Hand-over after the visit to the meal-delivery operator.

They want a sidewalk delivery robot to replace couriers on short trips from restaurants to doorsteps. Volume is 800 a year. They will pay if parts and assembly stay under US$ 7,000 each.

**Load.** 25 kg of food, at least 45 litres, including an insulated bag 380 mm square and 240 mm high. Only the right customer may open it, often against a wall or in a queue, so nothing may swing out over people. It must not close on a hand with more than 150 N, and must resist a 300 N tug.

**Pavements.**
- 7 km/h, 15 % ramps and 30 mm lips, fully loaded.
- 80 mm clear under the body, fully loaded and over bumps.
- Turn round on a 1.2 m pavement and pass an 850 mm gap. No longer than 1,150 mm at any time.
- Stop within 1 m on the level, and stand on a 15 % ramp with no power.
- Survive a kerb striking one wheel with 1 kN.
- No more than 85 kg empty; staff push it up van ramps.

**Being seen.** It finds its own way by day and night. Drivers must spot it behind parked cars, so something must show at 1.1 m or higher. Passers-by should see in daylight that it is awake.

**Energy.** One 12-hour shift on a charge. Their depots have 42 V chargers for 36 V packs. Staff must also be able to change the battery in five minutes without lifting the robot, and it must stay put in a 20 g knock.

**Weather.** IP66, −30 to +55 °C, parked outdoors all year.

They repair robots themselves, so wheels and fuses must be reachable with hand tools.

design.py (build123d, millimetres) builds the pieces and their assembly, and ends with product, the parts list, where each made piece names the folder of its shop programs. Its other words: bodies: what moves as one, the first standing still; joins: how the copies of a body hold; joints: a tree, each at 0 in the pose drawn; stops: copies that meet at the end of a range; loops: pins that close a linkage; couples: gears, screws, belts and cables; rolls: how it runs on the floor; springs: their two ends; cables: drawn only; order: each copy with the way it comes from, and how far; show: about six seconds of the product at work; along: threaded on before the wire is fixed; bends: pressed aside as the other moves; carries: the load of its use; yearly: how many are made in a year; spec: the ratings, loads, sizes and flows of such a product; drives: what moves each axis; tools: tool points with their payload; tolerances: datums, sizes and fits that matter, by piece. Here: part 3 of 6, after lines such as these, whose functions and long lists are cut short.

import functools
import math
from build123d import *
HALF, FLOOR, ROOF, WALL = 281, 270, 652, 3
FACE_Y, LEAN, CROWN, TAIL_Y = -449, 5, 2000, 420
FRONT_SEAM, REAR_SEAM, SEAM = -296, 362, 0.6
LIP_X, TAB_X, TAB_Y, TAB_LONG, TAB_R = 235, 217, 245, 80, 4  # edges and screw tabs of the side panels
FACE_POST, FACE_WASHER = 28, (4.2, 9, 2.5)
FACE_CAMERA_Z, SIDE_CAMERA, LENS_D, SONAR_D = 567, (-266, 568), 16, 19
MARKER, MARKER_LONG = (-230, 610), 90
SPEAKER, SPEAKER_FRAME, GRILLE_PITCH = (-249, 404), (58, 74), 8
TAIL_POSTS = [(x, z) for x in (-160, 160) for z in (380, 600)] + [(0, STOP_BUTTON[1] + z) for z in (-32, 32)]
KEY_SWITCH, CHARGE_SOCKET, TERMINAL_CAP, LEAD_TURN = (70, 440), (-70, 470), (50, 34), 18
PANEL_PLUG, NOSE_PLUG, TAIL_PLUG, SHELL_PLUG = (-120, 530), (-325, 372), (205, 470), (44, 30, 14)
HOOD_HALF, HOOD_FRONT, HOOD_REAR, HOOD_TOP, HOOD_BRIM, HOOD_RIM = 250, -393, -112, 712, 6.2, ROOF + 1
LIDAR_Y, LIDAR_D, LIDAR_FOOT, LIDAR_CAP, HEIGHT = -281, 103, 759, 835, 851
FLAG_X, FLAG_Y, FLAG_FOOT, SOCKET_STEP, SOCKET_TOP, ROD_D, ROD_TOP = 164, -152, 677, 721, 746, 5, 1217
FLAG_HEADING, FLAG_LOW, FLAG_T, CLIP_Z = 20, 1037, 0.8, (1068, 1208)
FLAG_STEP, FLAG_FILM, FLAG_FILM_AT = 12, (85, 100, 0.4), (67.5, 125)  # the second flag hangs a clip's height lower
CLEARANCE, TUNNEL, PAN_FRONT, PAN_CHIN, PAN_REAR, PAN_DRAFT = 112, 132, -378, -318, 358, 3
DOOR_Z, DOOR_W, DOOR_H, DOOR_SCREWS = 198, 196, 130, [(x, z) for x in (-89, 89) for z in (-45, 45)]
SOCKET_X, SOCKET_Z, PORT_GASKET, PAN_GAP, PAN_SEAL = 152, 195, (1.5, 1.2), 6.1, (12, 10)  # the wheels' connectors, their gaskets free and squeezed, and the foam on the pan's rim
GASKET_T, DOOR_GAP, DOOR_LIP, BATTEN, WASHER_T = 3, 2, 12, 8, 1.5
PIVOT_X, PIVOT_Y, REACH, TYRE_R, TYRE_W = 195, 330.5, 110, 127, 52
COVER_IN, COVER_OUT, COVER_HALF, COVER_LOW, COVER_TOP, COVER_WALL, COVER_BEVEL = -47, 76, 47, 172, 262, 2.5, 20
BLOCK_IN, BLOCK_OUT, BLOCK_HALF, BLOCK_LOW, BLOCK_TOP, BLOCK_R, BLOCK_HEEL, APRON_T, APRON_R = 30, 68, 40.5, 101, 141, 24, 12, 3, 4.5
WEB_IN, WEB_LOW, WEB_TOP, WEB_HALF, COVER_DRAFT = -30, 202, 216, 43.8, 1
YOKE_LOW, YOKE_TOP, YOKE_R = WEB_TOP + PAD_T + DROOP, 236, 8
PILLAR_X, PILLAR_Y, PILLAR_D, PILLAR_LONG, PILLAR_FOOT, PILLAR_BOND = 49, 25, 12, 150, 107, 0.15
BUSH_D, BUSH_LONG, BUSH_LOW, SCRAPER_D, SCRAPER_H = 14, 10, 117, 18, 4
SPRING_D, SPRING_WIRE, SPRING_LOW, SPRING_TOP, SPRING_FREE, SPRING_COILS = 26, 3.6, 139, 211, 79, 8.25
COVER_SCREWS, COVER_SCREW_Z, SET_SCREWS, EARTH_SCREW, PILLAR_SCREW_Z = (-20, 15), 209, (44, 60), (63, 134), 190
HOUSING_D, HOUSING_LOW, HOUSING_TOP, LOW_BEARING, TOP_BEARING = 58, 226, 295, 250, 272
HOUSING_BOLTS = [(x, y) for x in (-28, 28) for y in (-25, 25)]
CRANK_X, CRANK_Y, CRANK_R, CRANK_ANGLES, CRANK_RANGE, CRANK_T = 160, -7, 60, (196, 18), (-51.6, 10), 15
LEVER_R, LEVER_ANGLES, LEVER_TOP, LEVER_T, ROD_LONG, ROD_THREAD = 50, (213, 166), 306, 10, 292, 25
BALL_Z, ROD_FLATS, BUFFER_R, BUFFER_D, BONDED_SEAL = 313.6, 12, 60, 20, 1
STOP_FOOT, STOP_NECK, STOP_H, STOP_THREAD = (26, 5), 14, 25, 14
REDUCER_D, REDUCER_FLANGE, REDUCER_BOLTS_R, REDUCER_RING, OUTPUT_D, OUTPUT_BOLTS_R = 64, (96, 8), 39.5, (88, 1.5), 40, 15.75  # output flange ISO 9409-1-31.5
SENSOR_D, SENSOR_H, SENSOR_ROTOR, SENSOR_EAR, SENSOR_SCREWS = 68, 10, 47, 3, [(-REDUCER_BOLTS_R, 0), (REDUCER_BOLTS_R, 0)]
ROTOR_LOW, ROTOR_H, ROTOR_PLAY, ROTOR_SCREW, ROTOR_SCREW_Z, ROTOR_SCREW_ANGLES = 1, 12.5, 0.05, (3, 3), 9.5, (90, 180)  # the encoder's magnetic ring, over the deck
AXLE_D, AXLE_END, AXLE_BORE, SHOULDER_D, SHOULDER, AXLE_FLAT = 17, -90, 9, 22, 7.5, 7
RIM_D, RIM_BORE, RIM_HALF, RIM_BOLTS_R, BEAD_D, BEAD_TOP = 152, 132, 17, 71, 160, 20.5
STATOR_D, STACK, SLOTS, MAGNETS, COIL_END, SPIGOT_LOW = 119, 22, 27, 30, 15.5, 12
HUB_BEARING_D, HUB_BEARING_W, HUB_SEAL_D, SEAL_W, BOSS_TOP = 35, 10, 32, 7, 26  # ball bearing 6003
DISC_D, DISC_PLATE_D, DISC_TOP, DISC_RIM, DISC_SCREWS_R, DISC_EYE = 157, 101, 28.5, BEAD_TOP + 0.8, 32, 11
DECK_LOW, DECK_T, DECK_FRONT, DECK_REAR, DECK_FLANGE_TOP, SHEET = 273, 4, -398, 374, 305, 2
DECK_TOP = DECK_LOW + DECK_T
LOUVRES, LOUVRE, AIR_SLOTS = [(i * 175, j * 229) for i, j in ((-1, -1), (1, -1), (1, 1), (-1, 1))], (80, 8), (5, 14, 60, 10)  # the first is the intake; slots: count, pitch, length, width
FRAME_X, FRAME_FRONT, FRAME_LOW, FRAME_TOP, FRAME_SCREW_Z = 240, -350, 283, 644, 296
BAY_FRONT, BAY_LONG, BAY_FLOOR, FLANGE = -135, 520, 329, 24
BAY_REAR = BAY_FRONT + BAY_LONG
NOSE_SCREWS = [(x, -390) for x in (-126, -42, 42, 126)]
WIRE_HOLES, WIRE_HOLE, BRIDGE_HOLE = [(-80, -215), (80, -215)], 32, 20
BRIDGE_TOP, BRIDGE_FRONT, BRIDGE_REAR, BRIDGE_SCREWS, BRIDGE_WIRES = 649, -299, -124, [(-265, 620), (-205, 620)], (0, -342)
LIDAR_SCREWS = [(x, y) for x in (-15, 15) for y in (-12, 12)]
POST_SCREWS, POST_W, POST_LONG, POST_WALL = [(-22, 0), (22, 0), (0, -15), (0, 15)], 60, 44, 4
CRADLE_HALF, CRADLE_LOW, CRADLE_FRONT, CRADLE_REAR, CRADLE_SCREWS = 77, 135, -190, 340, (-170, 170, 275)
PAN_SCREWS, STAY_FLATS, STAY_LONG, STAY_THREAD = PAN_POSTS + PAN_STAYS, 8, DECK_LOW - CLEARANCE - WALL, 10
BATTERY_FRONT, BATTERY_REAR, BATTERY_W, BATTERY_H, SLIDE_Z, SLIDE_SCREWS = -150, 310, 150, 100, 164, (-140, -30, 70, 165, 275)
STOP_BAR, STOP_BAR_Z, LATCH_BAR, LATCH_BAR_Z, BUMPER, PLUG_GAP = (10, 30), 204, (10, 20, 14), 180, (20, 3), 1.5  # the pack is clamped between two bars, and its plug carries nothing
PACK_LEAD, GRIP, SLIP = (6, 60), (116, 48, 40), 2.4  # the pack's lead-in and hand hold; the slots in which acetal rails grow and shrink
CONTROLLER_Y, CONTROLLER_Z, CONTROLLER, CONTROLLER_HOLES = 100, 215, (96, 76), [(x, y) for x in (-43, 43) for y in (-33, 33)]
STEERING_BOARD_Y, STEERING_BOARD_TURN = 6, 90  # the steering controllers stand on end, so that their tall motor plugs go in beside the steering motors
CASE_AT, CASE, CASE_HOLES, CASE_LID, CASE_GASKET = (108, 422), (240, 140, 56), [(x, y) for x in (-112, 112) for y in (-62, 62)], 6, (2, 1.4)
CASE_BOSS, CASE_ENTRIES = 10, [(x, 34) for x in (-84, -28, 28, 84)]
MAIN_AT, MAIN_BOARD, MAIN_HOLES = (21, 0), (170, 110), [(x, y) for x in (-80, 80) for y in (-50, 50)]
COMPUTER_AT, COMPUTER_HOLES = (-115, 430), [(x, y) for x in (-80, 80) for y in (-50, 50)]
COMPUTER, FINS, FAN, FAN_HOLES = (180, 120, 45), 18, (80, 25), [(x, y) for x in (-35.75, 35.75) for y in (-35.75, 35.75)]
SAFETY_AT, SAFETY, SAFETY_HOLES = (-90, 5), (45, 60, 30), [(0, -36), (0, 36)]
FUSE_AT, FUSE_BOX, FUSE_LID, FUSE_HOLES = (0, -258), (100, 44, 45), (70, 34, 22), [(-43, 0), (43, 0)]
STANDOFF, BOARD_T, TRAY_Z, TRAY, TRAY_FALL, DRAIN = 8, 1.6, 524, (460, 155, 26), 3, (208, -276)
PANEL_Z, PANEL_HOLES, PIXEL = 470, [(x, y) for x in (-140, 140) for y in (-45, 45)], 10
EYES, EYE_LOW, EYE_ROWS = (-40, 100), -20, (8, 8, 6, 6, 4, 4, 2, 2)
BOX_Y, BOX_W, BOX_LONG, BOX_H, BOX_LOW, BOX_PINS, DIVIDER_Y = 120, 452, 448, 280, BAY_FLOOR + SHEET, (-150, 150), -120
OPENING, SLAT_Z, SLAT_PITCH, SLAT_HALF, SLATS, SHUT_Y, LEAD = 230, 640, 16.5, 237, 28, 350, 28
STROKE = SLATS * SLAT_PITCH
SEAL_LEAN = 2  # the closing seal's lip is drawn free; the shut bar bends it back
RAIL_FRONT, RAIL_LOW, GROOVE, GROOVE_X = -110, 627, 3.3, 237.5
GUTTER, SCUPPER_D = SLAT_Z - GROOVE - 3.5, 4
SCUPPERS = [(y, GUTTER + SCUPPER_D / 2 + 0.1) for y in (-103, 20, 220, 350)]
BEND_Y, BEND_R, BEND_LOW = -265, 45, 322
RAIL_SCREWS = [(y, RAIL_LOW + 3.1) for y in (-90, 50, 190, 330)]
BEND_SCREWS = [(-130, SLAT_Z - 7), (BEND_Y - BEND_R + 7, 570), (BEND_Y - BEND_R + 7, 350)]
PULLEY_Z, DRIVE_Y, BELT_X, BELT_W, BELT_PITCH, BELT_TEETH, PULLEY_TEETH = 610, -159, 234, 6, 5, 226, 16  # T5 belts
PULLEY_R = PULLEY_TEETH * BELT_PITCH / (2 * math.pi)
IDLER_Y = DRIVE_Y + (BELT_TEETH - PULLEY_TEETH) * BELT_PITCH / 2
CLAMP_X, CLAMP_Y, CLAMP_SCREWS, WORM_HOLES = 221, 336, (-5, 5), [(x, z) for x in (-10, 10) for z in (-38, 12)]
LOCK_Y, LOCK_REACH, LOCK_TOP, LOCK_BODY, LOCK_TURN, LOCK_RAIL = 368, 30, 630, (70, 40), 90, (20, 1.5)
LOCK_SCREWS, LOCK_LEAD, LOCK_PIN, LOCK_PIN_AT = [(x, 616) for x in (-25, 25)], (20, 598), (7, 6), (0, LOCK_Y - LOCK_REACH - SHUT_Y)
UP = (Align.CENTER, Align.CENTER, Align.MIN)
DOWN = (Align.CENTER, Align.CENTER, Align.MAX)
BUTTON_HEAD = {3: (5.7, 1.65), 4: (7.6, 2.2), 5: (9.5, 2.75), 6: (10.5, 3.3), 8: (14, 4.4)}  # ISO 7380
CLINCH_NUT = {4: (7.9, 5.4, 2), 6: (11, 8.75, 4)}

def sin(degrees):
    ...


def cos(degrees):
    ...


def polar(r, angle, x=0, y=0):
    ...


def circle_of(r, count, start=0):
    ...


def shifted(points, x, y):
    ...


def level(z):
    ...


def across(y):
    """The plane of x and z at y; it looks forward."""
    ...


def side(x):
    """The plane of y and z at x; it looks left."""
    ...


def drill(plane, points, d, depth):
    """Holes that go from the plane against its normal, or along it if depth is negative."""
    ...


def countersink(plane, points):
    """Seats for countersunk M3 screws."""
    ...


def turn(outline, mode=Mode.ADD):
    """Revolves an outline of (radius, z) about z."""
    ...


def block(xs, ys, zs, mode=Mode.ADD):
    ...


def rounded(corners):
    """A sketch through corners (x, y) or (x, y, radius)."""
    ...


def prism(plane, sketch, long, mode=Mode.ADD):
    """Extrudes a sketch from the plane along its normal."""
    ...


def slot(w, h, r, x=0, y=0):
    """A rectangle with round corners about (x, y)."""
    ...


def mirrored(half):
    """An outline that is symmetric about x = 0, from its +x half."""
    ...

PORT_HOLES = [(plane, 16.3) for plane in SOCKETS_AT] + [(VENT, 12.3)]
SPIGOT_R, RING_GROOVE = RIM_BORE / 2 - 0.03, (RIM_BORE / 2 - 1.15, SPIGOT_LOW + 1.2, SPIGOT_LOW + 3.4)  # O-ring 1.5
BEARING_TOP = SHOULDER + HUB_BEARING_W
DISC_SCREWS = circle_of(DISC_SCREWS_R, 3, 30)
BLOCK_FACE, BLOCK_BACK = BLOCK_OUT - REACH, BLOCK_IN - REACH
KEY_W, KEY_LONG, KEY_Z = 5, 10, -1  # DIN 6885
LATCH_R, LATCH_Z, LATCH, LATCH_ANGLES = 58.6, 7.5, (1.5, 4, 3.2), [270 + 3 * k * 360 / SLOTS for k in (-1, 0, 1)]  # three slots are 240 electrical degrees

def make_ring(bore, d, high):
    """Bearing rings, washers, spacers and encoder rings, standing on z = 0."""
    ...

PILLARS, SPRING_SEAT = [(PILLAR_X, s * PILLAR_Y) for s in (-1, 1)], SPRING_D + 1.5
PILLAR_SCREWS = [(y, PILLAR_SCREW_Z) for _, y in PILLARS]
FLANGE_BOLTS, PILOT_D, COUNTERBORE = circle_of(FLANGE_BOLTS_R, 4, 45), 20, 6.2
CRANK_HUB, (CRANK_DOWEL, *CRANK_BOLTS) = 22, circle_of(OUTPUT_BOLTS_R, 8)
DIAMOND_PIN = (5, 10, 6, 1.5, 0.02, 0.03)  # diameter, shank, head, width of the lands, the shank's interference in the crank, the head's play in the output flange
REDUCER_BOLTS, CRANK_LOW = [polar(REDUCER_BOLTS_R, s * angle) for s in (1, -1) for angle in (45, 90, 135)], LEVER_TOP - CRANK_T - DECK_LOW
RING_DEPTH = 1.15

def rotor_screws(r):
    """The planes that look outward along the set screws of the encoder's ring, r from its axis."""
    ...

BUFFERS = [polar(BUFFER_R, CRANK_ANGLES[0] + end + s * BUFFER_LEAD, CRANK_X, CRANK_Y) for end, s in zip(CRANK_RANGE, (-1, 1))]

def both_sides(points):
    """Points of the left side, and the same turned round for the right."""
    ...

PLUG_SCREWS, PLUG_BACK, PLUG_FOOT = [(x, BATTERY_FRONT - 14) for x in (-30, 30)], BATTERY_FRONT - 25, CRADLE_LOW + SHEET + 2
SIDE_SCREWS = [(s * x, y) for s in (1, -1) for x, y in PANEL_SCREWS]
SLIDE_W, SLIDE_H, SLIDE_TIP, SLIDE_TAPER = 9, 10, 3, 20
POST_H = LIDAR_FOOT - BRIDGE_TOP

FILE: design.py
def make_lidar_post():
    with BuildPart() as post:  # rectangular tube
        prism(across(POST_LONG / 2), slot(POST_W, POST_H, 0, 0, POST_H / 2), POST_LONG)
        prism(across(POST_LONG / 2), slot(POST_W - 2 * POST_WALL, POST_H - 2 * POST_WALL, 0, 0, POST_H / 2), POST_LONG, Mode.SUBTRACT)
        drill(level(POST_WALL), POST_SCREWS, 4, POST_WALL)
        drill(level(POST_WALL), LIDAR_SCREWS, 9, POST_WALL)  # for the driver
        drill(level(POST_H), LIDAR_SCREWS, 4.5, POST_WALL)
        drill(level(POST_H), [(0, 0)], 14, POST_WALL)
    return post.part


FINGER_HOLES, EAR_SLOT, EAR_HIGH = [(x, BOX_H - 35) for x in (-32, 0, 32)], 5, 20


BOX_DIMPLES = [([(0, y) for y in BOX_PINS], 7, 7.5, 60),  # over the pins
               ([(s * x, DIVIDER_Y + y) for s in (-1, 1) for x, y in ((40, 15.2), (80, -15.2))], 8, 16, 80)]  # the divider's foot stands between these studs


def dimple(r, deep, slope, inset, blend=6):
    top = r + inset * sin(slope / 2) / cos(slope / 2)
    foot = top + deep * cos(slope) / sin(slope)
    with BuildPart() as boss:
        revolve(Plane.XZ * rounded([(0, deep), (top, deep, blend + inset), (foot, 0, blend - inset), (foot + blend, 0), (foot + blend, -1), (0, -1)]), Axis.Z)
    return boss.part


def cargo_box_body(inset=0, high=BOX_H):
    with BuildPart() as body:
        grow = (high - BOX_H) * sin(1) - inset
        extrude(level(high) * slot(BOX_W + 2 * grow, BOX_LONG + 2 * grow, 25 + grow), amount=high - inset, dir=(0, 0, -1), taper=1)
        fillet(body.edges().group_by(Axis.Z)[0], 15 - inset)
        for points, *sizes in BOX_DIMPLES:
            with Locations(*[(x, y, inset) for x, y in points]):
                add(dimple(*sizes, inset), mode=Mode.SUBTRACT)
    return body.part


def make_cargo_box():
    with BuildPart() as box:
        add(cargo_box_body())
        add(cargo_box_body(WALL), mode=Mode.SUBTRACT)
        drill(across(-BOX_LONG / 2), FINGER_HOLES, 25, BOX_LONG)
        for s in (-1, 1):  # slots for the divider's ears
            block((s * (BOX_W / 2 - 10), s * (BOX_W / 2 + 5)), (DIVIDER_Y - EAR_SLOT / 2, DIVIDER_Y + EAR_SLOT / 2), (BOX_H - EAR_HIGH, BOX_H), Mode.SUBTRACT)
    return box.part


def make_divider():
    half = BOX_W / 2
    with BuildPart() as divider:
        prism(level(-2), rounded(mirrored([(half - 9, WALL + 3.5, 16), (half - 4.2, BOX_H - EAR_HIGH), (half, BOX_H - EAR_HIGH), (half, BOX_H, 2)])), 4)
    return divider.part


# ---------------------------------------------------------------- Shutter

BEAD_R, SOCKET_R, NECK_RISE, MOUTH, SLAT_WALL, SLAT_LOW = 1.5, 1.7, 38, (-6, 66), 1.1, -2.45  # the curtain bends one way only
CORD_D, CORD_AT = 3, polar(3.25, -21)  # about a joint's axis: the sponge cord is squeezed by 1.05, and by 0.8 with the bead at the end of its play
BAR_SCREWS = [(s * CLAMP_X, CLAMP_Y - SHUT_Y + y) for s in (-1, 1) for y in CLAMP_SCREWS]


def bead_end(long):
    """The front edge of a slat or of the leading bar: a bead on a neck, long before the origin."""
    with BuildSketch() as end:
        with Locations((-long, 0)):
            Circle(BEAD_R)
            Rectangle(3.9, SLAT_WALL, rotation=NECK_RISE, align=(Align.MIN, Align.CENTER))
    return end.sketch


def slat_section():
    front, back, top, barrel = 4.1 - SLAT_PITCH, 5.6 - SLAT_PITCH, 3 - SLAT_WALL, SOCKET_R + SLAT_WALL
    with BuildSketch() as section:  # a closed box; the origin is the axis of its socket
        Circle(barrel)
        Polygon((0.6, 3), (2.6 - SLAT_PITCH, 3), (2.6 - SLAT_PITCH, top), (front, top), (front, SLAT_LOW), (0.6, SLAT_LOW), align=None)
        add(bead_end(SLAT_PITCH))
        add(rounded([(y, z, 0.5) for y, z in ((back, SLAT_LOW + SLAT_WALL), (-barrel, SLAT_LOW + SLAT_WALL), (-barrel, top), (back, top))]), mode=Mode.SUBTRACT)
        Circle(SOCKET_R, mode=Mode.SUBTRACT)
        Polygon((0, 0), *[polar(5, angle) for angle in MOUTH], align=None, mode=Mode.SUBTRACT)
        with Locations(*shifted([CORD_AT], -SLAT_PITCH, 0)):  # the cord's groove
            Circle(CORD_D / 2, mode=Mode.SUBTRACT)
    return section.sketch


def make_slat_seal():
    with BuildPart() as seal:  # bonded in the groove under a bead's neck; it presses on the round of the next slat's socket, and rain runs along the joint to the guides
        with Locations((0, *CORD_AT)):
            Cylinder(CORD_D / 2, 2 * SLAT_HALF, rotation=(0, 90, 0))
    return seal.part


def make_slat():
    with BuildPart() as slat:
        prism(side(-SLAT_HALF), slat_section(), 2 * SLAT_HALF)
    return slat.part


def leading_bar_section():
    with BuildSketch() as section:  # the origin lies on its closing edge
        add(rounded([(0, 3, 1), (2.6 - LEAD, 3), (2.6 - LEAD, 1.9), (4.1 - LEAD, 1.9), (4.1 - LEAD, -3, 1), (0, -3, 1)]))
        add(bead_end(LEAD))
        with Locations(*shifted([CORD_AT], -LEAD, 0)):
            Circle(CORD_D / 2, mode=Mode.SUBTRACT)
    return section.sketch


def make_leading_bar():
    with BuildPart() as bar:
        prism(side(-SLAT_HALF), leading_bar_section(), 2 * SLAT_HALF)
        drill(level(3), BAR_SCREWS, 3.4, 6)
        countersink(level(3), BAR_SCREWS)
        drill(level(3), [LOCK_PIN_AT], 5, 6)
    return bar.part


RAIL_SECTION = [(OPENING, RAIL_LOW), (FRAME_X, RAIL_LOW), (FRAME_X, ROOF - WALL), (LIP_X - 0.4, ROOF - WALL), (LIP_X - 0.4, ROOF + 0.5), (LIP_X + 3, ROOF + 0.5), (LIP_X + 3, ROOF + 1.9), (OPENING, ROOF + 1.9),
                (OPENING, SLAT_Z + GROOVE), (GROOVE_X, SLAT_Z + GROOVE), (GROOVE_X, GUTTER), (OPENING + 2.5, GUTTER), (OPENING + 2.5, SLAT_Z - GROOVE), (OPENING, SLAT_Z - GROOVE)]


def make_left_guide():
    with BuildPart() as guide:  # rain runs off the slats' ends into its gutter, whose ends are stopped with sealant, and out through the side frame
        prism(across(REAR_SEAM), rounded(RAIL_SECTION), REAR_SEAM - RAIL_FRONT)
        drill(side(FRAME_X), RAIL_SCREWS, 2.3, FRAME_X - OPENING)
        drill(side(FRAME_X), SCUPPERS, SCUPPER_D, FRAME_X - GROOVE_X)
    return guide.part


def make_right_guide():
    return mirror(make_left_guide(), Plane.YZ)


BEND_DEEP, BEND_WALL, BEND_DRAFT, BEND_END_DRAFT = FRAME_X - OPENING, FRAME_X - GROOVE_X, 1, 3
BEND_GROOVE, BEND_LEAD_IN = GROOVE + 0.3, 0.6  # wider than in the straight guide, and flared at its mouth, so that the slats' ends clear its round corners


def guide_bend_body(inset=0):
    """The curtain's way under the hood and down behind the face. The groove's corners have half the wall as their radius, the outer ones a wall more."""
    start, front, half = RAIL_FRONT - 0.3, BEND_Y - BEND_R, BEND_GROOVE + BEND_WALL - inset
    section = rounded(mirrored([(half + inset * sin(BEND_DRAFT), inset, 1.5 * BEND_WALL - inset), (half + BEND_DEEP * sin(BEND_DRAFT), BEND_DEEP)]))
    with BuildPart() as body:
        with BuildLine(side(FRAME_X)) as way:
            FilletPolyline((start, SLAT_Z), (front, SLAT_Z), (front, BEND_LOW), radius=BEND_R)
        sweep(Plane((FRAME_X, start, SLAT_Z), (0, 0, 1), (0, -1, 0)) * section, way.line)
        split(bisect_by=Plane((OPENING, start, SLAT_Z), z_dir=(sin(BEND_END_DRAFT), cos(BEND_END_DRAFT), 0)), keep=Keep.BOTTOM)
        split(bisect_by=Plane((OPENING, front, BEND_LOW), z_dir=(sin(BEND_END_DRAFT), 0, -cos(BEND_END_DRAFT))), keep=Keep.BOTTOM)
    return body.part


def make_left_guide_bend():
    groove = guide_bend_body(BEND_WALL)
    with BuildPart() as bend:
        add(guide_bend_body())
        add(groove, mode=Mode.SUBTRACT)
        mouth = groove.faces().sort_by(Axis.Y)[-1]
        chamfer([edge for edge in bend.faces().sort_by(Axis.Y)[-1].edges() if mouth.distance_to(edge @ 0.5) < 0.01], BEND_LEAD_IN)
        with Locations(*[side(FRAME_X).location * Pos(y, z) for y, z in BEND_SCREWS]):
            Cone(3.15, 3, BEND_DEEP, align=DOWN)
            Cone(1.1, 1.25, BEND_DEEP, align=DOWN, mode=Mode.SUBTRACT)
    return bend.part


def make_right_guide_bend():
    return mirror(make_left_guide_bend(), Plane.YZ)


SEAL_SECTION = [(SHUT_Y - SEAL_LEAN, SLAT_Z - 3), (SHUT_Y + 2 - SEAL_LEAN, SLAT_Z - 3), (SHUT_Y + 2, ROOF - WALL - 2), (REAR_SEAM + 6, ROOF - WALL - 2), (REAR_SEAM + 6, ROOF - WALL), (REAR_SEAM + SEAM, ROOF - WALL), (REAR_SEAM + SEAM, ROOF),
                (REAR_SEAM + 2, ROOF), (REAR_SEAM + 2, ROOF + 1.5), (SHUT_Y, ROOF + 1.5)]


WIPER_SECTION = shifted([(-6, -3.5), (1.5, -3.5), (5.5, -6.5), (7.3, -6.5), (3, -3), (3, 1.7), (13, 1.7), (13, HOOD_RIM - BRIDGE_TOP), (1.5, HOOD_RIM - BRIDGE_TOP), (1.5, 1.5), (-6, 1.5), (-6, 0), (0, 0), (0, -SHEET), (-6, -SHEET)],
                        BRIDGE_REAR, BRIDGE_TOP)


def cross_seal(section):
    with BuildPart() as seal:
        prism(side(0.2 - OPENING), rounded(section), 2 * OPENING - 0.4)
    return seal.part


def make_closing_seal():
    return cross_seal(SEAL_SECTION)


def make_wiper():
    """It closes the gap between the hood and the curtain."""
    return cross_seal(WIPER_SECTION)


BELT_BACK, BELT_LAND, BELT_TOOTH = 0.6, 0.42, 1.2


CLAMP_HALF, CLAMP_PARTING, CLAMP_RUN = CLAMP_Y - STROKE - BAY_FRONT, OPENING - 0.5 - CLAMP_X, PULLEY_Z + PULLEY_R - SLAT_Z + 3
CLAMP_LOW = CLAMP_RUN - BELT_LAND - BELT_TOOTH - 2.6


def make_belt_clamp():
    parting, top, floor, root = side(CLAMP_PARTING), CLAMP_RUN + BELT_BACK, CLAMP_RUN - BELT_LAND - BELT_TOOTH, BELT_X - BELT_W / 2 - CLAMP_X
    band = lambda low, high: slot(2 * CLAMP_HALF, high - low, 0, 0, (low + high) / 2)
    with BuildPart() as clamp:  # z = 0 lies under the leading bar
        prism(parting, band(CLAMP_LOW, 0), -3)
        extrude(parting * band(-4, 0), amount=13.5, dir=(-1, 0, 0), taper=0.5)
        extrude(parting * band(CLAMP_LOW, top + 2.6), amount=root + BELT_W - CLAMP_PARTING, dir=(1, 0, 0), taper=0.5)
        ribs = [(k * BELT_PITCH + u, z) for k in (-1, 0, 1) for u, z in ((-1.5, floor), (-1.2, floor + 0.7), (1.2, floor + 0.7), (1.5, floor))]
        jaws = rounded([(-CLAMP_HALF - 1, floor), *ribs, (CLAMP_HALF + 1, floor), (CLAMP_HALF + 1, top), (-CLAMP_HALF - 1, top)])
        extrude(side(root) * jaws, amount=BELT_W + 1, dir=(1, 0, 0), taper=-0.5, mode=Mode.SUBTRACT)  # the belt's teeth go in from the side
        drill(Plane.XY, [(0, y) for y in CLAMP_SCREWS], 4, 4)
    return clamp.part


def belt_point(s, h):
    """The point s along the belt's loop, h outside its pitch line."""
    span, wrap, r = IDLER_Y - DRIVE_Y, math.pi * PULLEY_R, PULLEY_R + h
    s, x, way = (s, 0, 1) if s < span + wrap else (s - span - wrap, span, -1)
    angle = max(s - span, 0) / PULLEY_R
    return x + way * (min(s, span) + r * math.sin(angle)), way * r * math.cos(angle)


def make_belt():
    span = IDLER_Y - DRIVE_Y
    tooth = [(-1.3, -BELT_LAND), (-0.9, -BELT_LAND - BELT_TOOTH), (0.9, -BELT_LAND - BELT_TOOTH), (1.3, -BELT_LAND)]
    with BuildPart() as belt:
        with BuildSketch():
            with Locations((span / 2, 0)):
                SlotCenterToCenter(span, 2 * (PULLEY_R + BELT_BACK))
            Polygon(*[belt_point((k + 0.5) * BELT_PITCH + u, h) for k in range(BELT_TEETH) for u, h in tooth][::-1], align=None, mode=Mode.SUBTRACT)
        extrude(amount=BELT_W / 2, both=True)
    return belt.part


def toothed_wheel():
    face = BELT_W + 1
    with BuildPart() as wheel:
        Cylinder(PULLEY_R - BELT_LAND, face)
        with PolarLocations(PULLEY_R - 1, PULLEY_TEETH, 180 / PULLEY_TEETH):
            Box(2, 2.8, face, mode=Mode.SUBTRACT)
        with Locations((0, 0, face / 2 + 0.5), (0, 0, -face / 2 - 0.5)):
            Cylinder(15, 1)
    return wheel.part


PULLEY_SCREW = 9


def make_pulley():
    with BuildPart() as pulley:
        add(toothed_wheel())
        with Locations((0, 0, -BELT_W / 2 - 1)):
            Cylinder(9, 9.5, align=DOWN)
        drill(level(10), [(0, 0)], 8, 30)
        drill(across(0), [(0, -PULLEY_SCREW)], 4, -10)
    return pulley.part


def make_idler():
    with BuildPart() as idler:
        add(toothed_wheel())
        drill(level(10), [(0, 0)], 9.05, 20)
    return idler.part


def make_idler_race():
    with BuildPart() as race:
        turn([(2.5, -5), (5.5, -5), (5.5, -4.55), (4.5, -4.55), (4.5, 4.55), (5.5, 4.55), (5.5, FRAME_X - BELT_X), (2.5, FRAME_X - BELT_X)])
    return race.part


SHAFT_HALF, SHAFT_LEAD, SHAFT_FLAT, SHAFT_FLATS = FRAME_X + 5, 1, 3.4, (PULLEY_SCREW - BELT_X, 26, BELT_X - PULLEY_SCREW)

def make_cross_shaft():
    with BuildPart() as shaft:
        Cylinder(4, 2 * SHAFT_HALF, rotation=(0, 90, 0))
        chamfer(shaft.edges().filter_by(GeomType.CIRCLE), SHAFT_LEAD)
        for x in SHAFT_FLATS:
            block((x - 5, x + 5), (-5, 5), (-5, -SHAFT_FLAT), Mode.SUBTRACT)
    return shaft.part


def make_shutter_motor():
    back = BAY_FRONT - SHEET - DRIVE_Y
    with BuildPart() as motor:  # about its hollow output shaft, which lies along x
        prism(side(-18), slot(40, 64, 5, back - 20, -13), 36)
        with Locations((-18, back - 20, -29)):
            Cylinder(16, 62, rotation=(0, -90, 0), align=UP)
        drill(side(18), [(0, 0)], 14.1, 36)
        drill(across(back), WORM_HOLES, 4, -8)
    return motor.part


def make_shutter_output():
    with BuildPart() as sleeve:
        turn([(4, -18), (7, -18), (7, 18.5), (9, 18.5), (9, 32), (4, 32)])
        drill(across(0), [(0, 26)], 4, -10)
    return sleeve.part


def make_lock():
    (wide, high), back = LOCK_BODY, BAY_REAR - LOCK_Y
    with BuildPart() as lock:  # z = 0 is its top, about the hook's shaft
        prism(level(-high), slot(wide, 2 * back, 3), high)
        with Locations(*on(across(back), shifted([LOCK_LEAD], 0, -LOCK_TOP))):  # its lead's outlet
            Cylinder(3.5, 3, align=DOWN)
        drill(Plane.XY, [(0, 0)], 10.1, 20)
        drill(across(back), shifted(LOCK_SCREWS, 0, -LOCK_TOP), 4, -9)
    return lock.part


def make_lock_hook():
    gap = LOCK_PIN[0] / 2 + 0.5
    with BuildPart() as hook:  # it swings over the head of the bar's pin, and holds the bar shut and down
        prism(level(1), rounded([(-8, 9, 6), (-8, -LOCK_REACH - 12, 2), (13, -LOCK_REACH - 12, 6), (13, 9, 6)]), 4)
        with BuildSketch(level(1)):
            SlotArc(Edge.make_circle(LOCK_REACH, start_angle=240, end_angle=271), 2 * gap)
        extrude(amount=4, dir=(0, 0, 1), mode=Mode.SUBTRACT)
        turn([(0, -20), (5, -20), (5, 1), (0, 1)])
    return hook.part


def make_lock_rail():
    size, wall = LOCK_RAIL
    y, z = BAY_REAR + SHEET + size / 2, LOCK_SCREWS[0][1]
    with BuildPart() as rail:  # square tube, bonded behind the bulkhead; it carries a pull on the lock to the ends of the side frames
        prism(side(-FRAME_X - SHEET), slot(size, size, 0, y, z), 2 * (FRAME_X + SHEET))
        prism(side(-FRAME_X - SHEET), slot(size - 2 * wall, size - 2 * wall, 0, y, z), 2 * (FRAME_X + SHEET), Mode.SUBTRACT)
        drill(across(y), LOCK_SCREWS, 4.5, -size)
        drill(across(y), LOCK_SCREWS, 9, size)  # for the screws' heads
    return rail.part


# ---------------------------------------------------------------- Electrics and bought units

def make_board(size, holes):
    with BuildPart() as board:
        prism(Plane.XY, slot(*size, 3), BOARD_T)
        drill(level(BOARD_T), holes, 3.2, BOARD_T)
    return board.part


def make_motor_controller():
    return make_board(CONTROLLER, CONTROLLER_HOLES)


def make_main_board():
    return make_board(MAIN_BOARD, MAIN_HOLES)


POLES, POLE_Y, POLE_D, POLE_LONG = [(x, DOOR_Z - BATTERY_H / 2 + 20) for x in (-12, 12)], BATTERY_FRONT + 11, 6, 14
SIGNAL_PINS = shifted(circle_of(3, 4, 45), 0, POLES[0][1])
HORNS, HORN_D, HORN_LONG = [(x, POLES[0][1]) for x in (-32, 32)], 8, 32


def make_battery():
    half, low, (flare, ramp), (wide, high, deep) = BATTERY_W / 2, DOOR_Z - BATTERY_H / 2, PACK_LEAD, GRIP
    floor, grip_z = CRADLE_HALF - SLIDE_W - 0.4, DOOR_Z + BATTERY_H / 2 - 6 - high / 2
    with BuildPart() as pack:
        prism(across(BATTERY_REAR), slot(BATTERY_W, BATTERY_H, 6, 0, DOOR_Z), BATTERY_REAR - BATTERY_FRONT)
        prism(level(low), rounded(mirrored([(half - flare, BATTERY_FRONT), (half, BATTERY_FRONT + ramp), (half, BATTERY_REAR)])), BATTERY_H, Mode.INTERSECT)
        for s in (-1, 1):  # grooves for the slides, flared further than the door's opening lets the pack stray
            groove = lambda y, more: across(y) * slot(20 + 2 * more, SLIDE_H + 0.6 + 2 * more, 0, s * (floor + 10), SLIDE_Z - 0.3).face()
            loft([groove(BATTERY_FRONT, flare), groove(BATTERY_FRONT + ramp, 0), groove(BATTERY_REAR, 0)], ruled=True, mode=Mode.SUBTRACT)
        prism(across(BATTERY_REAR - 8), slot(wide, high, 8, 0, grip_z), deep - 8, Mode.SUBTRACT)  # hand hold: the fingers hook up behind its lip
        prism(across(BATTERY_REAR), slot(wide, high - 18, 8, 0, grip_z - 9), deep, Mode.SUBTRACT)
        block((-22.2, 22.2), (BATTERY_FRONT, POLE_Y + PLUG_GAP), (low + 11.8, low + 28.2), Mode.SUBTRACT)  # socket
        drill(across(POLE_Y), POLES, POLE_D, POLE_LONG + 2)
        drill(across(POLE_Y), SIGNAL_PINS, 1.6, POLE_LONG)
        drill(across(BATTERY_FRONT), HORNS, HORN_D + 0.1, HORN_LONG + 2)
    return pack.part


def make_battery_plug():
    low, face = DOOR_Z - BATTERY_H / 2, BATTERY_FRONT - PLUG_GAP
    with BuildPart() as plug:  # it floats in two rubber bushes; its horns line it up with the pack before the poles touch
        block((-40, 40), (PLUG_BACK, face), (PLUG_FOOT, low + 36))
        block((-22, 22), (face, POLE_Y), (low + 12, low + 28))
        chamfer(plug.edges().group_by(Axis.Y)[-1], 2)
        with Locations(*on(across(POLE_Y), SIGNAL_PINS)):
            Cylinder(0.75, 8, align=DOWN)
        with Locations(*on(across(face), HORNS)):
            Cylinder(HORN_D / 2, HORN_LONG, align=DOWN)
        chamfer(plug.edges().group_by(Axis.Y)[-1], 2.5)
        drill(level(PLUG_FOOT), PLUG_SCREWS, 4, -10)
    return plug.part


BATTERY_PAD_T = 20


def make_battery_pad():
    with BuildPart() as pad:  # on the door; squeezed by a third, it keeps the thumb screw from backing off
        prism(level(-BATTERY_PAD_T), slot(100, 30, 3), BATTERY_PAD_T)
    return pad.part


def make_case(w, h, deep, holes):
    """A bought unit that stands on z = 0, with M4 threads in its foot."""
    with BuildPart() as case:
        prism(Plane.XY, slot(w, h, 4), deep)
        drill(Plane.XY, holes, 4, -9)
    return case.part


BOARD_SCREWS, SAFETY_SCREWS = shifted(MAIN_HOLES, *MAIN_AT), shifted(SAFETY_HOLES, *SAFETY_AT)


def case_rim():
    """The walls of the control case, with the lid's screws outside the sealed room."""
    w, h, _ = CASE
    with BuildSketch() as rim:
        RectangleRounded(w, h, 8)
        RectangleRounded(w - 2 * WALL, h - 2 * WALL, 8 - WALL, mode=Mode.SUBTRACT)
        with Locations(*CASE_HOLES):
            Circle(6.5)
            Circle(2.25, mode=Mode.SUBTRACT)
    return rim.sketch


def make_control_case():
    w, h, deep = CASE
    with BuildPart() as case:
        prism(Plane.XY, slot(w, h, 8), WALL)
        prism(Plane.XY, case_rim(), deep)
        with Locations(*CASE_HOLES):
            Cylinder(4, deep, align=UP)
        for plane, depth in ((Plane.XY, -9), (level(deep), 11)):
            drill(plane, CASE_HOLES, 4, depth)
        for points, d in ((BOARD_SCREWS, 3), (SAFETY_SCREWS, 4)):
            with Locations(*points):
                Cylinder(d + 0.5, CASE_BOSS, align=UP)
            drill(level(CASE_BOSS), points, d, 8)
        drill(across(-h / 2), CASE_ENTRIES, WIRE_HOLE, WALL)
    return case.part


def make_case_gasket():
    with BuildPart() as gasket:
        prism(Plane.XY, case_rim(), -CASE_GASKET[0])
    return gasket.part


def make_case_lid():
    with BuildPart() as lid:
        prism(Plane.XY, case_rim(), CASE_LID)
        prism(level(CASE_LID), slot(*CASE[:2], 8), -WALL)
        drill(level(CASE_LID), CASE_HOLES, 4.5, WALL)
    return lid.part


def make_safety_relay():
    w, h, deep = SAFETY
    with BuildPart() as relay:
        prism(Plane.XY, slot(w, h, 4), deep)
        prism(Plane.XY, slot(14, h + 24, 4), WALL)
        drill(level(WALL), SAFETY_HOLES, 4.5, WALL)
    return relay.part


def make_computer():
    w, h, deep = COMPUTER
    with BuildPart() as computer:
        add(make_case(*COMPUTER, COMPUTER_HOLES))
        with Locations((0, 0, deep)):
            with GridLocations(10, 0, w // 10, 1):
                Box(2.5, h - 10, FINS, align=UP)
            with Locations(*FAN_HOLES):
                Cylinder(4, FINS, align=UP)
        drill(level(deep + FINS), FAN_HOLES, 4, 12)
    return computer.part


def make_fan():
    size, deep = FAN
    with BuildPart() as fan:  # it blows toward z = 0; frame and rotor are drawn as one
        prism(Plane.XY, slot(size, size, 4), deep)
        drill(level(deep), [(0, 0)], size - 3.6, deep)
        drill(level(deep), FAN_HOLES, 4.5, deep)
        Cylinder(17.5, deep - 1, align=UP)
        with PolarLocations(size / 4, 4):
            Box(size / 2 - 2, 4, 3, align=UP)
        with Locations(*[Rot(0, 0, 360 * k / 7) * Pos(26, 0, 14) * Rot(40, 0, 0) for k in range(7)]):
            Box(21, 20, 1.2)
    return fan.part


def make_louvre():
    size, deep = LOUVRE
    with BuildPart() as louvre:  # its blades turn spray away and let water run out; the filter mat behind them is left out
        prism(Plane.XY, slot(size, size, 4), deep)
        prism(Plane.XY, slot(size - 14, size - 16, 2), deep, Mode.SUBTRACT)
        with Locations(*[Pos(0, 8 * k, 5) * Rot(-32, 0, 0) for k in range(-3, 4)]):
            Box(size - 12, 9, 1.2)
        drill(Plane.XY, FAN_HOLES, 4, 1 - deep)
    return louvre.part


def make_fuse_box():
    with BuildPart() as box:  # its terminals lie in the pan; its lid stands through the deck, in reach with the nose off
        add(make_case(*FUSE_BOX, FUSE_HOLES))
        prism(Plane.XY, slot(*FUSE_LID[:2], 4), -FUSE_LID[2])
    return box.part


def make_shell_connector():
    long, wide, high = SHELL_PLUG
    with BuildPart() as pair:  # the socket on its foot toward -x, and the latched plug; drawn as one
        block((-long / 2, 4), (-wide / 2, wide / 2), (0, high))
        block((4, long / 2), (1 - wide / 2, wide / 2 - 1), (1.5, high - 1.5))
        block((4, 14), (-4, 4), (high - 1.5, high))
    return pair.part


def make_key_switch():
    with BuildPart() as switch:
        turn([(0, 3), (8.5, 3), (10, 1.5), (10, 0), (8, 0), (8, -10), (7, -10), (7, -30), (0, -30)])
        block((-0.8, 0.8), (-4, 4), (-8, 3), Mode.SUBTRACT)
    return switch.part


def make_charge_socket():
    with BuildPart() as socket:  # with its cap on
        turn([(0, 10), (9, 10), (10, 9), (10, 0), (8, 0), (8, -10), (7, -10), (7, -30), (0, -30)])
    return socket.part


def make_lidar():
    high = LIDAR_CAP - LIDAR_FOOT
    with BuildPart() as lidar:
        Cylinder(LIDAR_D / 2, high, align=UP)
        drill(Plane.XY, LIDAR_SCREWS, 4, -9)
    return lidar.part


def make_lidar_cap():
    with BuildPart() as cap:
        Cylinder(LIDAR_D / 2 + 0.5, HEIGHT - LIDAR_CAP, align=UP)
        fillet(cap.edges().group_by(Axis.Z)[-1], 3)
    return cap.part


def make_sensor(d, barrel, body):
    """A sealed camera or sonar: its face lies on z = 0, its body behind the barrel."""
    with BuildPart() as sensor:
        turn([(0, 0), (d / 2 - 3, 0), (d / 2 - 2.5, 0.6), (d / 2 - 0.4, 0.6), (d / 2, 0), (d / 2, -barrel), (10, -barrel), (10, -barrel - body), (0, -barrel - body)])
    return sensor.part


def make_face_camera():
    with BuildPart() as camera:
        turn([(0, 8), (4, 7.5), (5, 6), (8, 6), (15, 0), (LENS_D / 2, 0), (LENS_D / 2, -22), (0, -22)])
    return camera.part


def make_pixel_panel():
    with BuildPart() as panel:  # P10 module, 320 x 160
        block((-16 * PIXEL, 16 * PIXEL), (-8 * PIXEL, 8 * PIXEL), (0, 28))
        drill(Plane.XY, PANEL_HOLES, 3, -8)
    return panel.part


def make_eye():
    with BuildPart() as eye:
        for row, count in enumerate(EYE_ROWS):
            with Locations((0, (row + 0.5) * PIXEL, 0)):
                Box((count - 1) * PIXEL, 0.5, 0.3, align=UP)
                with GridLocations(PIXEL, 0, count, 1):
                    Box(PIXEL - 2, PIXEL - 2, 1, align=UP)
        block((PIXEL / 2 - 0.25, PIXEL / 2 + 0.25), (PIXEL / 2, (len(EYE_ROWS) - 0.5) * PIXEL), (0, 0.3))
    return eye.part


def make_marker_lamp():
    with BuildPart() as lamp:
        with BuildSketch():
            SlotOverall(MARKER_LONG, 7)
        extrude(amount=2)
    return lamp.part


def make_speaker():
    w, h = SPEAKER_FRAME
    with BuildPart() as speaker:  # its frame is sealed to the panel all round the grille
        prism(Plane.XY, slot(w, h, 8), 5)
        Cylinder(16, 17, align=UP)
        prism(Plane.XY, slot(w - 6, h - 6, 6), 3, Mode.SUBTRACT)
    return speaker.part


def make_antenna():
    with BuildPart() as antenna:
        Box(24, 16, 6, align=DOWN)
    return antenna.part


def make_end_switch():
    with BuildPart() as switch:
        Box(20, 8, 7, align=UP)
    return switch.part


def make_stop_button():
    with BuildPart() as body:
        turn([(0, -2), (6.6, -2), (6.6, 5), (10, 5), (10, 0), (8, 0), (8, -10), (7, -10), (7, -30), (0, -30)])
    return body.part


def make_stop_head():
    with BuildPart() as head:
        turn([(0, 2), (6.5, 2), (6.5, 13), (15, 13), (15, 27), (0, 27)])
        fillet(head.edges().group_by(Axis.Z)[-1].filter_by(GeomType.CIRCLE), 7)
    return head.part


SOCKET_BACK, PLUG_D, PLUG_SEAT, PLUG_END = -10, 13, 4, 30


def make_wheel_connector():
    with BuildPart() as socket:  # M16 x 1.5; the locking ring stays on the socket
        turn([(0, SOCKET_BACK), (8, SOCKET_BACK), (8, 0), (10.5, 0), (10.5, 3), (7.5, 3), (7.5, 5), (9, 5), (9, 15), (PLUG_D / 2, 15), (PLUG_D / 2, PLUG_SEAT), (0, PLUG_SEAT)])
    return socket.part


def make_wheel_plug():
    with BuildPart() as plug:  # moulded on the motor's lead; it passes through the carrier and the axle's nut
        turn([(0, PLUG_SEAT), (PLUG_D / 2 - 0.5, PLUG_SEAT), (PLUG_D / 2, PLUG_SEAT + 0.5), (PLUG_D / 2, 23), (4.5, PLUG_END), (0, PLUG_END)])
    return plug.part


def make_terminal_cap():
    r, deep = TERMINAL_CAP[0] / 2, TERMINAL_CAP[1]
    with BuildPart() as cap:  # the leads of a fitting of the tail turn in it, clear of the bulkhead and out of reach from the bay
        turn([(r - 1.5, 1.5), (r + 3, 1.5), (r + 3, 0), (r, 0), (r, -SHEET), (r + 0.8, -SHEET), (r, -SHEET - 2), (r, -deep), (0, -deep), (0, 1.5 - deep), (r - 1.5, 1.5 - deep)])
    return cap.part


def make_vent():
    with BuildPart() as vent:  # M12 x 1.5
        turn([(3, -9), (6, -9), (6, 0), (8.5, 0), (8.5, 6), (0, 6), (0, 3), (3, 3)])
    return vent.part


def make_grommet(hole, bore, t, membrane=0):
    r = hole / 2
    with BuildPart() as grommet:
        turn([(bore / 2, 2), (r + 3, 2), (r + 3, 0), (r, 0), (r, -t), (r + 1.2, -t), (r, -t - 2), (bore / 2, -t - 2)])
        if membrane:  # each lead is pushed through a place of its own, and is gripped and sealed there; drawn unpierced
            Cylinder(r - 1, membrane, align=UP)
    return grommet.part


def make_flag_clip():
    t = FLAG_T / 2
    with BuildPart() as clip:
        Cylinder(ROD_D / 2 + 1.5, 10)
        block((0, 17), (-t - 1.5, t + 1.5), (-5, 5))
        Cylinder(ROD_D / 2, 10, mode=Mode.SUBTRACT)
        block((0, 17), (-t, t), (-5, 5), Mode.SUBTRACT)
        drill(across(-5), [(11, 0)], 3.2, 10)
    return clip.part


# ---------------------------------------------------------------- Fasteners

def make_screw(d, long, head=None):
    """A button head screw (ISO 7380), or one with a cylindrical head (across, high)."""
    across_head, high = head or BUTTON_HEAD[d]
    with BuildPart() as screw:
        turn([(0, -long), (d / 2 - 0.4, -long), (d / 2, 0.4 - long), (d / 2, 0), (across_head / 2, 0), (across_head / 2, high * (0.9 if head else 0.3)), (across_head * (0.45 if head else 0.25), high), (0, high)])
    return screw.part


def make_countersunk_screw(long):
    with BuildPart() as screw:
        turn([(0, -long), (1.5, -long), (1.5, -1.86), (3.35, 0), (0, 0)])
    return screw.part


def make_shoulder_screw(d, threaded, shoulder, head):
    """The shoulder (across, long) stands on z = 0, under its head (across, high)."""
    (r, long), (out, high) = ((wide / 2, z) for wide, z in (shoulder, head))
    with BuildPart() as screw:
        turn([(0, -threaded), (d / 2 - 0.4, -threaded), (d / 2, 0.4 - threaded), (d / 2, 0), (r, 0), (r, long), (out, long), (out, long + high), (0, long + high)])
    return screw.part


def make_set_screw(d, long):
    with BuildPart() as screw:
        Cylinder(d / 2, long, align=DOWN)
    return screw.part


def make_thumb_screw():
    with BuildPart() as screw:  # DIN 464, M6 x 16
        turn([(0, -16), (2.6, -16), (3, -15.6), (3, 0), (6, 0), (6, 10), (12, 10), (12, 15), (0, 15)])
    return screw.part


def make_bumper():
    with BuildPart() as bumper:
        Cylinder(BUMPER[0] / 2, BUMPER[1], align=DOWN)
    return bumper.part


def make_nut(d, flats, high):
    with BuildPart() as nut:
        with BuildSketch():
            RegularPolygon(flats / 2, 6, major_radius=False)
        extrude(amount=high)
        drill(level(high), [(0, 0)], d, high)
    return nut.part


def make_lock_nut(d, flats, body, high):
    with BuildPart() as nut:
        add(make_nut(d, flats, body))
        turn([(d / 2, body), (0.47 * flats, body), (0.4 * flats, high), (d / 2, high)])  # the nylon ring's collar
    return nut.part


def make_diamond_pin():
    d, shank, head, land, tight, play = DIAMOND_PIN
    with BuildPart() as pin:  # its lands take the crank's torque; toward the pilot it leaves room
        add(make_dowel(d + tight, shank + head))
        add(Pos(0, 0, shank) * make_ring(d - play, 2 * d, head), mode=Mode.SUBTRACT)
        for s in (-1, 1):
            prism(level(shank), rounded([(s * x, y) for x, y in ((land / 2, d / 2), (0.35 * d, 0), (land / 2, -d / 2), (d, -d / 2), (d, d / 2))]), head, Mode.SUBTRACT)
    return pin.part


def make_dowel(d, long):
    with BuildPart() as pin:
        Cylinder(d / 2, long, align=UP)
        chamfer(pin.edges().filter_by(GeomType.CIRCLE), d / 10)
    return pin.part


def make_insert(d, long):
    with BuildPart() as insert:
        turn([(d / 2, 0), (d / 2 + 0.5, 0), (d / 2 + 0.5, -long), (d / 2, -long)])
    return insert.part


def make_clinch_nut(d):
    out, shank, high = CLINCH_NUT[d]
    with BuildPart() as nut:
        turn([(d / 2, -0.9), (shank / 2, -0.9), (shank / 2, 0), (out / 2, 0), (out / 2, high), (d / 2, high)])
    return nut.part


def make_rivet_nut():
    with BuildPart() as nut:
        turn([(2, DOOR_GAP), (4.5, DOOR_GAP), (4.5, 0), (3, 0), (3, -12), (0, -12), (0, -10), (2, -10)])
    return nut.part


def make_rivet():
    with BuildPart() as rivet:
        turn([(0, 2.4), (2.4, 1.7), (3.5, 0), (2, 0), (2, -4), (3.5, -4), (2.4, -5.7), (0, -6.4)])
    return rivet.part


def make_post(long):
    """A hexagon standoff M4: its body stands on z = 0, its stud points down."""
    with BuildPart() as post:
        with BuildSketch():
            RegularPolygon(3.5, 6, major_radius=False)
        extrude(amount=long)
        Cylinder(2, 8, align=DOWN)
        drill(level(long), [(0, 0)], 4, 10)
    return post.part


# ---------------------------------------------------------------- Where each copy stands

HERE, OVER = [Location()], Rot(180, 0, 0)


def on(plane, points=((0, 0),), turned=False):
    """Places at points of a plane, with z along its normal or, if turned, against it."""
    return [plane.location * Pos(x, y) * Rot(180 * turned, 0, 0) for x, y in points]


def each(frames, places):
    return [frame * place for frame in frames for place in places]


def flanks(x, points, turned=False):
    """Places at points (y, z) on the left and on the right, with z outward or, if turned, inward."""
    return [Plane((s * x, y, z), (0, s, 0), (s, 0, 0)).location * Rot(180 * turned, 0, 0) for s in (1, -1) for y, z in points]


def up(z, turned=False):
    return on(level(z), turned=turned)


SIDES = [Location(), Rot(0, 0, 180)]
CORNERS = each(SIDES, [Pos(PIVOT_X, -PIVOT_Y), Pos(PIVOT_X, PIVOT_Y)])
WHEELS = each(CORNERS, [Location((REACH, 0, TYRE_R), (0, 90, 0)) * Rot(0, 0, -90)])
WHEEL_FACES = each(WHEELS, [Location(), OVER])
DRIVES = each(SIDES, [Pos(CRANK_X, CRANK_Y)])
ROTORS = each(DRIVES, up(DECK_TOP + ROTOR_LOW))
CRANK_PINS = [polar(CRANK_R, angle, CRANK_X, CRANK_Y) for angle in CRANK_ANGLES]
LEVER_PINS = [polar(LEVER_R, angle, PIVOT_X, s * PIVOT_Y) for angle, s in zip(LEVER_ANGLES, (-1, 1))]
ROD_HEADINGS = [math.degrees(math.atan2(b[1] - a[1], b[0] - a[0])) for a, b in zip(CRANK_PINS, LEVER_PINS)]
ROD_ENDS = each(SIDES, [Location((*pin, BALL_Z), (0, 0, heading + back)) for a, b, heading in zip(CRANK_PINS, LEVER_PINS, ROD_HEADINGS) for pin, back in ((a, 0), (b, 180))])
RODS = each(SIDES, [Location((*a, BALL_Z), (0, 0, heading)) * Location(((math.dist(a, b) - ROD_LONG) / 2, 0, 0), (0, 90, 0)) * Rot(0, 0, 30) for a, b, heading in zip(CRANK_PINS, LEVER_PINS, ROD_HEADINGS)])
ROD_NUTS = each(ROD_ENDS, [Location((36, 0, 0), (0, 90, 0)) * Rot(0, 0, 30)])
TAPERS = each(CORNERS, up(LOW_BEARING, True) + up(TOP_BEARING))
COVER_FACE = COVER_HALF - (COVER_SCREW_Z - COVER_LOW) * sin(COVER_DRAFT) + 0.07
OUTER_FRAME, BULKHEAD_FACE, CRADLE_FACE = FRAME_X + SHEET, BAY_FRONT - SHEET, CRADLE_HALF + SHEET
CONTROLLERS = [flanks(CRADLE_HALF + STANDOFF, [(y, CONTROLLER_Z)])[s < 0] * Rot(0, 0, angle)
               for s in (1, -1) for y, angle in ((-CONTROLLER_Y, 0), (s * STEERING_BOARD_Y, STEERING_BOARD_TURN), (CONTROLLER_Y, 0))]
CASES = on(across(BULKHEAD_FACE), [CASE_AT])
MAIN, CASE_LIDS = each(CASES, on(level(CASE_BOSS), [MAIN_AT])), each(CASES, up(CASE[2] + CASE_GASKET[1]))
SOCKETS = [SHUT_Y - LEAD - k * SLAT_PITCH for k in range(SLATS)]
CLAMPS = [Location((s * CLAMP_X, CLAMP_Y, SLAT_Z - 3), (0, 0, 90 - 90 * s)) for s in (1, -1)]
PULLEYS, IDLERS = flanks(BELT_X, [(DRIVE_Y, PULLEY_Z)]), flanks(BELT_X, [(IDLER_Y, PULLEY_Z)])
WORM_OUTPUT = on(side(0), [(DRIVE_Y, PULLEY_Z)])
FLAGS = [Location((FLAG_X, FLAG_Y, -k * FLAG_STEP), (0, 0, FLAG_HEADING + 90 * k)) for k in (0, 1)]
CLIPS = [flag * Pos(0, 0, z) for flag in FLAGS for z in CLIP_Z]
PORTS = [plane.location for plane, _ in PORT_HOLES]
FITTINGS, PORT_GASKETS = each(PORTS, up(PORT_GASKET[1])), each(PORTS, up(PORT_GASKET[1] - PORT_GASKET[0]))
SHELL_SEATS = on(level(FLOOR - 0.25), SIDE_SCREWS + NOSE_SCREWS, True), on(across(TAIL_Y), TAIL_POSTS, True), on(level(CLEARANCE), PAN_SCREWS, True)
TAIL = across(TAIL_Y)
FIN_TIPS = across(BULKHEAD_FACE - COMPUTER[2] - FINS)
UNDER_BRIDGE = level(BRIDGE_TOP - SHEET)
FACE_SEAT = FACE_POST + WALL + 1.9 * FACE_WASHER[2]

PLACES = {
    # Wheels
    "Tyre": WHEELS, "Rim": WHEELS, "Magnet ring": WHEELS, "Axle": WHEELS, "Stator": WHEELS, "Wheel disc": WHEELS, "Motor cover": WHEEL_FACES,
    "Cover O-ring": each(WHEEL_FACES, up((RING_GROOVE[1] + RING_GROOVE[2]) / 2)),
    "Motor cover screw": each(WHEEL_FACES, on(level(BEAD_TOP), circle_of(RIM_BOLTS_R, 6))),
    "Hub bearing inner ring": each(WHEEL_FACES, up(SHOULDER)),
    "Hub bearing outer ring": each(WHEEL_FACES, up(SHOULDER)),
    "Hub end cap": each(WHEELS, up(BEARING_TOP)),
    "Hub seal": each(WHEELS, up(-BEARING_TOP - SEAL_W)),
    "Disc screw": each(WHEELS, on(level(DISC_TOP), DISC_SCREWS)),
    "Stator key": each(WHEELS, [Plane((0, SHOULDER_D / 2 - 3, KEY_Z), (0, 0, 1), (0, 1, 0)).location]),
    "Hall board": each(WHEELS, up(COIL_END)),
    "Hall latch": each(WHEELS, [Rot(0, 0, angle) * Pos(LATCH_R, 0, LATCH_Z) for angle in LATCH_ANGLES]),
    "Encoder reader": each(WHEELS, [Rot(0, 0, 45)]),
    "Encoder ring": each(WHEELS, up(-COIL_END)),
    "Axle sleeve": each(WHEELS, up(BLOCK_FACE)),
    "Lead seal": each(WHEELS, up(AXLE_END)),
    "Axle nut": each(WHEELS, up(BLOCK_BACK, True)),
    # Arms and pivots
    "Wheel carrier": CORNERS, "Knuckle": CORNERS, "Arm cover": CORNERS, "Pivot shaft": CORNERS, "Pivot housing": CORNERS,
    "Axle set screw": each(CORNERS, on(level(TYRE_R - AXLE_FLAT - 16), [(x, 0) for x in SET_SCREWS], True)),
    "Earth screw": each(CORNERS, on(across(BLOCK_HALF), [EARTH_SCREW], True)),
    "Pillar": each(CORNERS, on(level(PILLAR_FOOT), PILLARS)),
    "Pillar screw": each(CORNERS, on(side(PILLAR_X + PILLAR_D / 2 + 10), PILLAR_SCREWS)),
    "Pillar bush": each(CORNERS, on(level(BUSH_LOW), PILLARS) + on(level(YOKE_TOP - BUSH_LONG - 1), PILLARS)),
    "Pillar scraper": each(CORNERS, on(level(BUSH_LOW - SCRAPER_H), PILLARS)),
    "Spring": each(CORNERS, [Pos(PILLAR_X, 0, SPRING_LOW)]),
    "Stop pad": each(CORNERS, on(level(BLOCK_TOP), PILLARS) + on(level(WEB_TOP), PILLARS)),
    "Knuckle screw": each(CORNERS, on(level(WEB_LOW + COUNTERBORE), FLANGE_BOLTS, True)),
    "Arm cover screw": each(CORNERS, [at for s in (-1, 1) for at in on(across(s * COVER_FACE), [(x, COVER_SCREW_Z) for x in COVER_SCREWS], s > 0)]),
    "Pivot bearing cup": TAPERS, "Pivot bearing cone": TAPERS,
    "Pivot spacer": each(CORNERS, up(TOP_BEARING, True)),
    "Pivot sleeve": each(CORNERS, up(LEVER_TOP - LEVER_T, True)),
    "Pivot seal": each(CORNERS, up(HOUSING_LOW) + up(HOUSING_TOP, True)),
    "Housing screw": each(CORNERS, on(level(DECK_LOW), HOUSING_BOLTS, True)),
    "Pivot nut": each(CORNERS, up(LEVER_TOP)),
    # Steering
    "Inner rod lever": each(CORNERS[0::2], up(LEVER_TOP - LEVER_T)),
    "Outer rod lever": each(CORNERS[1::2], up(LEVER_TOP - LEVER_T)),
    "Steering motor": each(DRIVES, up(DECK_LOW)),
    "Steering output": each(DRIVES, up(DECK_LOW)),
    "Steering motor screw": each(DRIVES, on(level(DECK_TOP), REDUCER_BOLTS)),
    "Steering O-ring": each(DRIVES, up(DECK_LOW - RING_DEPTH / 2)),
    "Steering encoder": each(DRIVES, up(DECK_TOP)),
    "Steering encoder rotor": ROTORS,
    "Encoder set screw": each(ROTORS, [plane.location for plane in rotor_screws(OUTPUT_D / 2 + ROTOR_SCREW[1])]),
    "Steering encoder screw": each(DRIVES, on(level(DECK_TOP + SENSOR_EAR), SENSOR_SCREWS)),
    "Crank": each(DRIVES, up(LEVER_TOP - CRANK_T)),
    "Crank dowel": each(DRIVES, on(level(LEVER_TOP - CRANK_T + DIAMOND_PIN[1]), [CRANK_DOWEL], True)),
    "Crank screw": each(DRIVES, on(level(LEVER_TOP), CRANK_BOLTS)),
    "Steering stop": on(level(DECK_TOP), both_sides(BUFFERS)),

    "Steering buffer": on(level(DECK_TOP + STOP_FOOT[1]), both_sides(BUFFERS)),
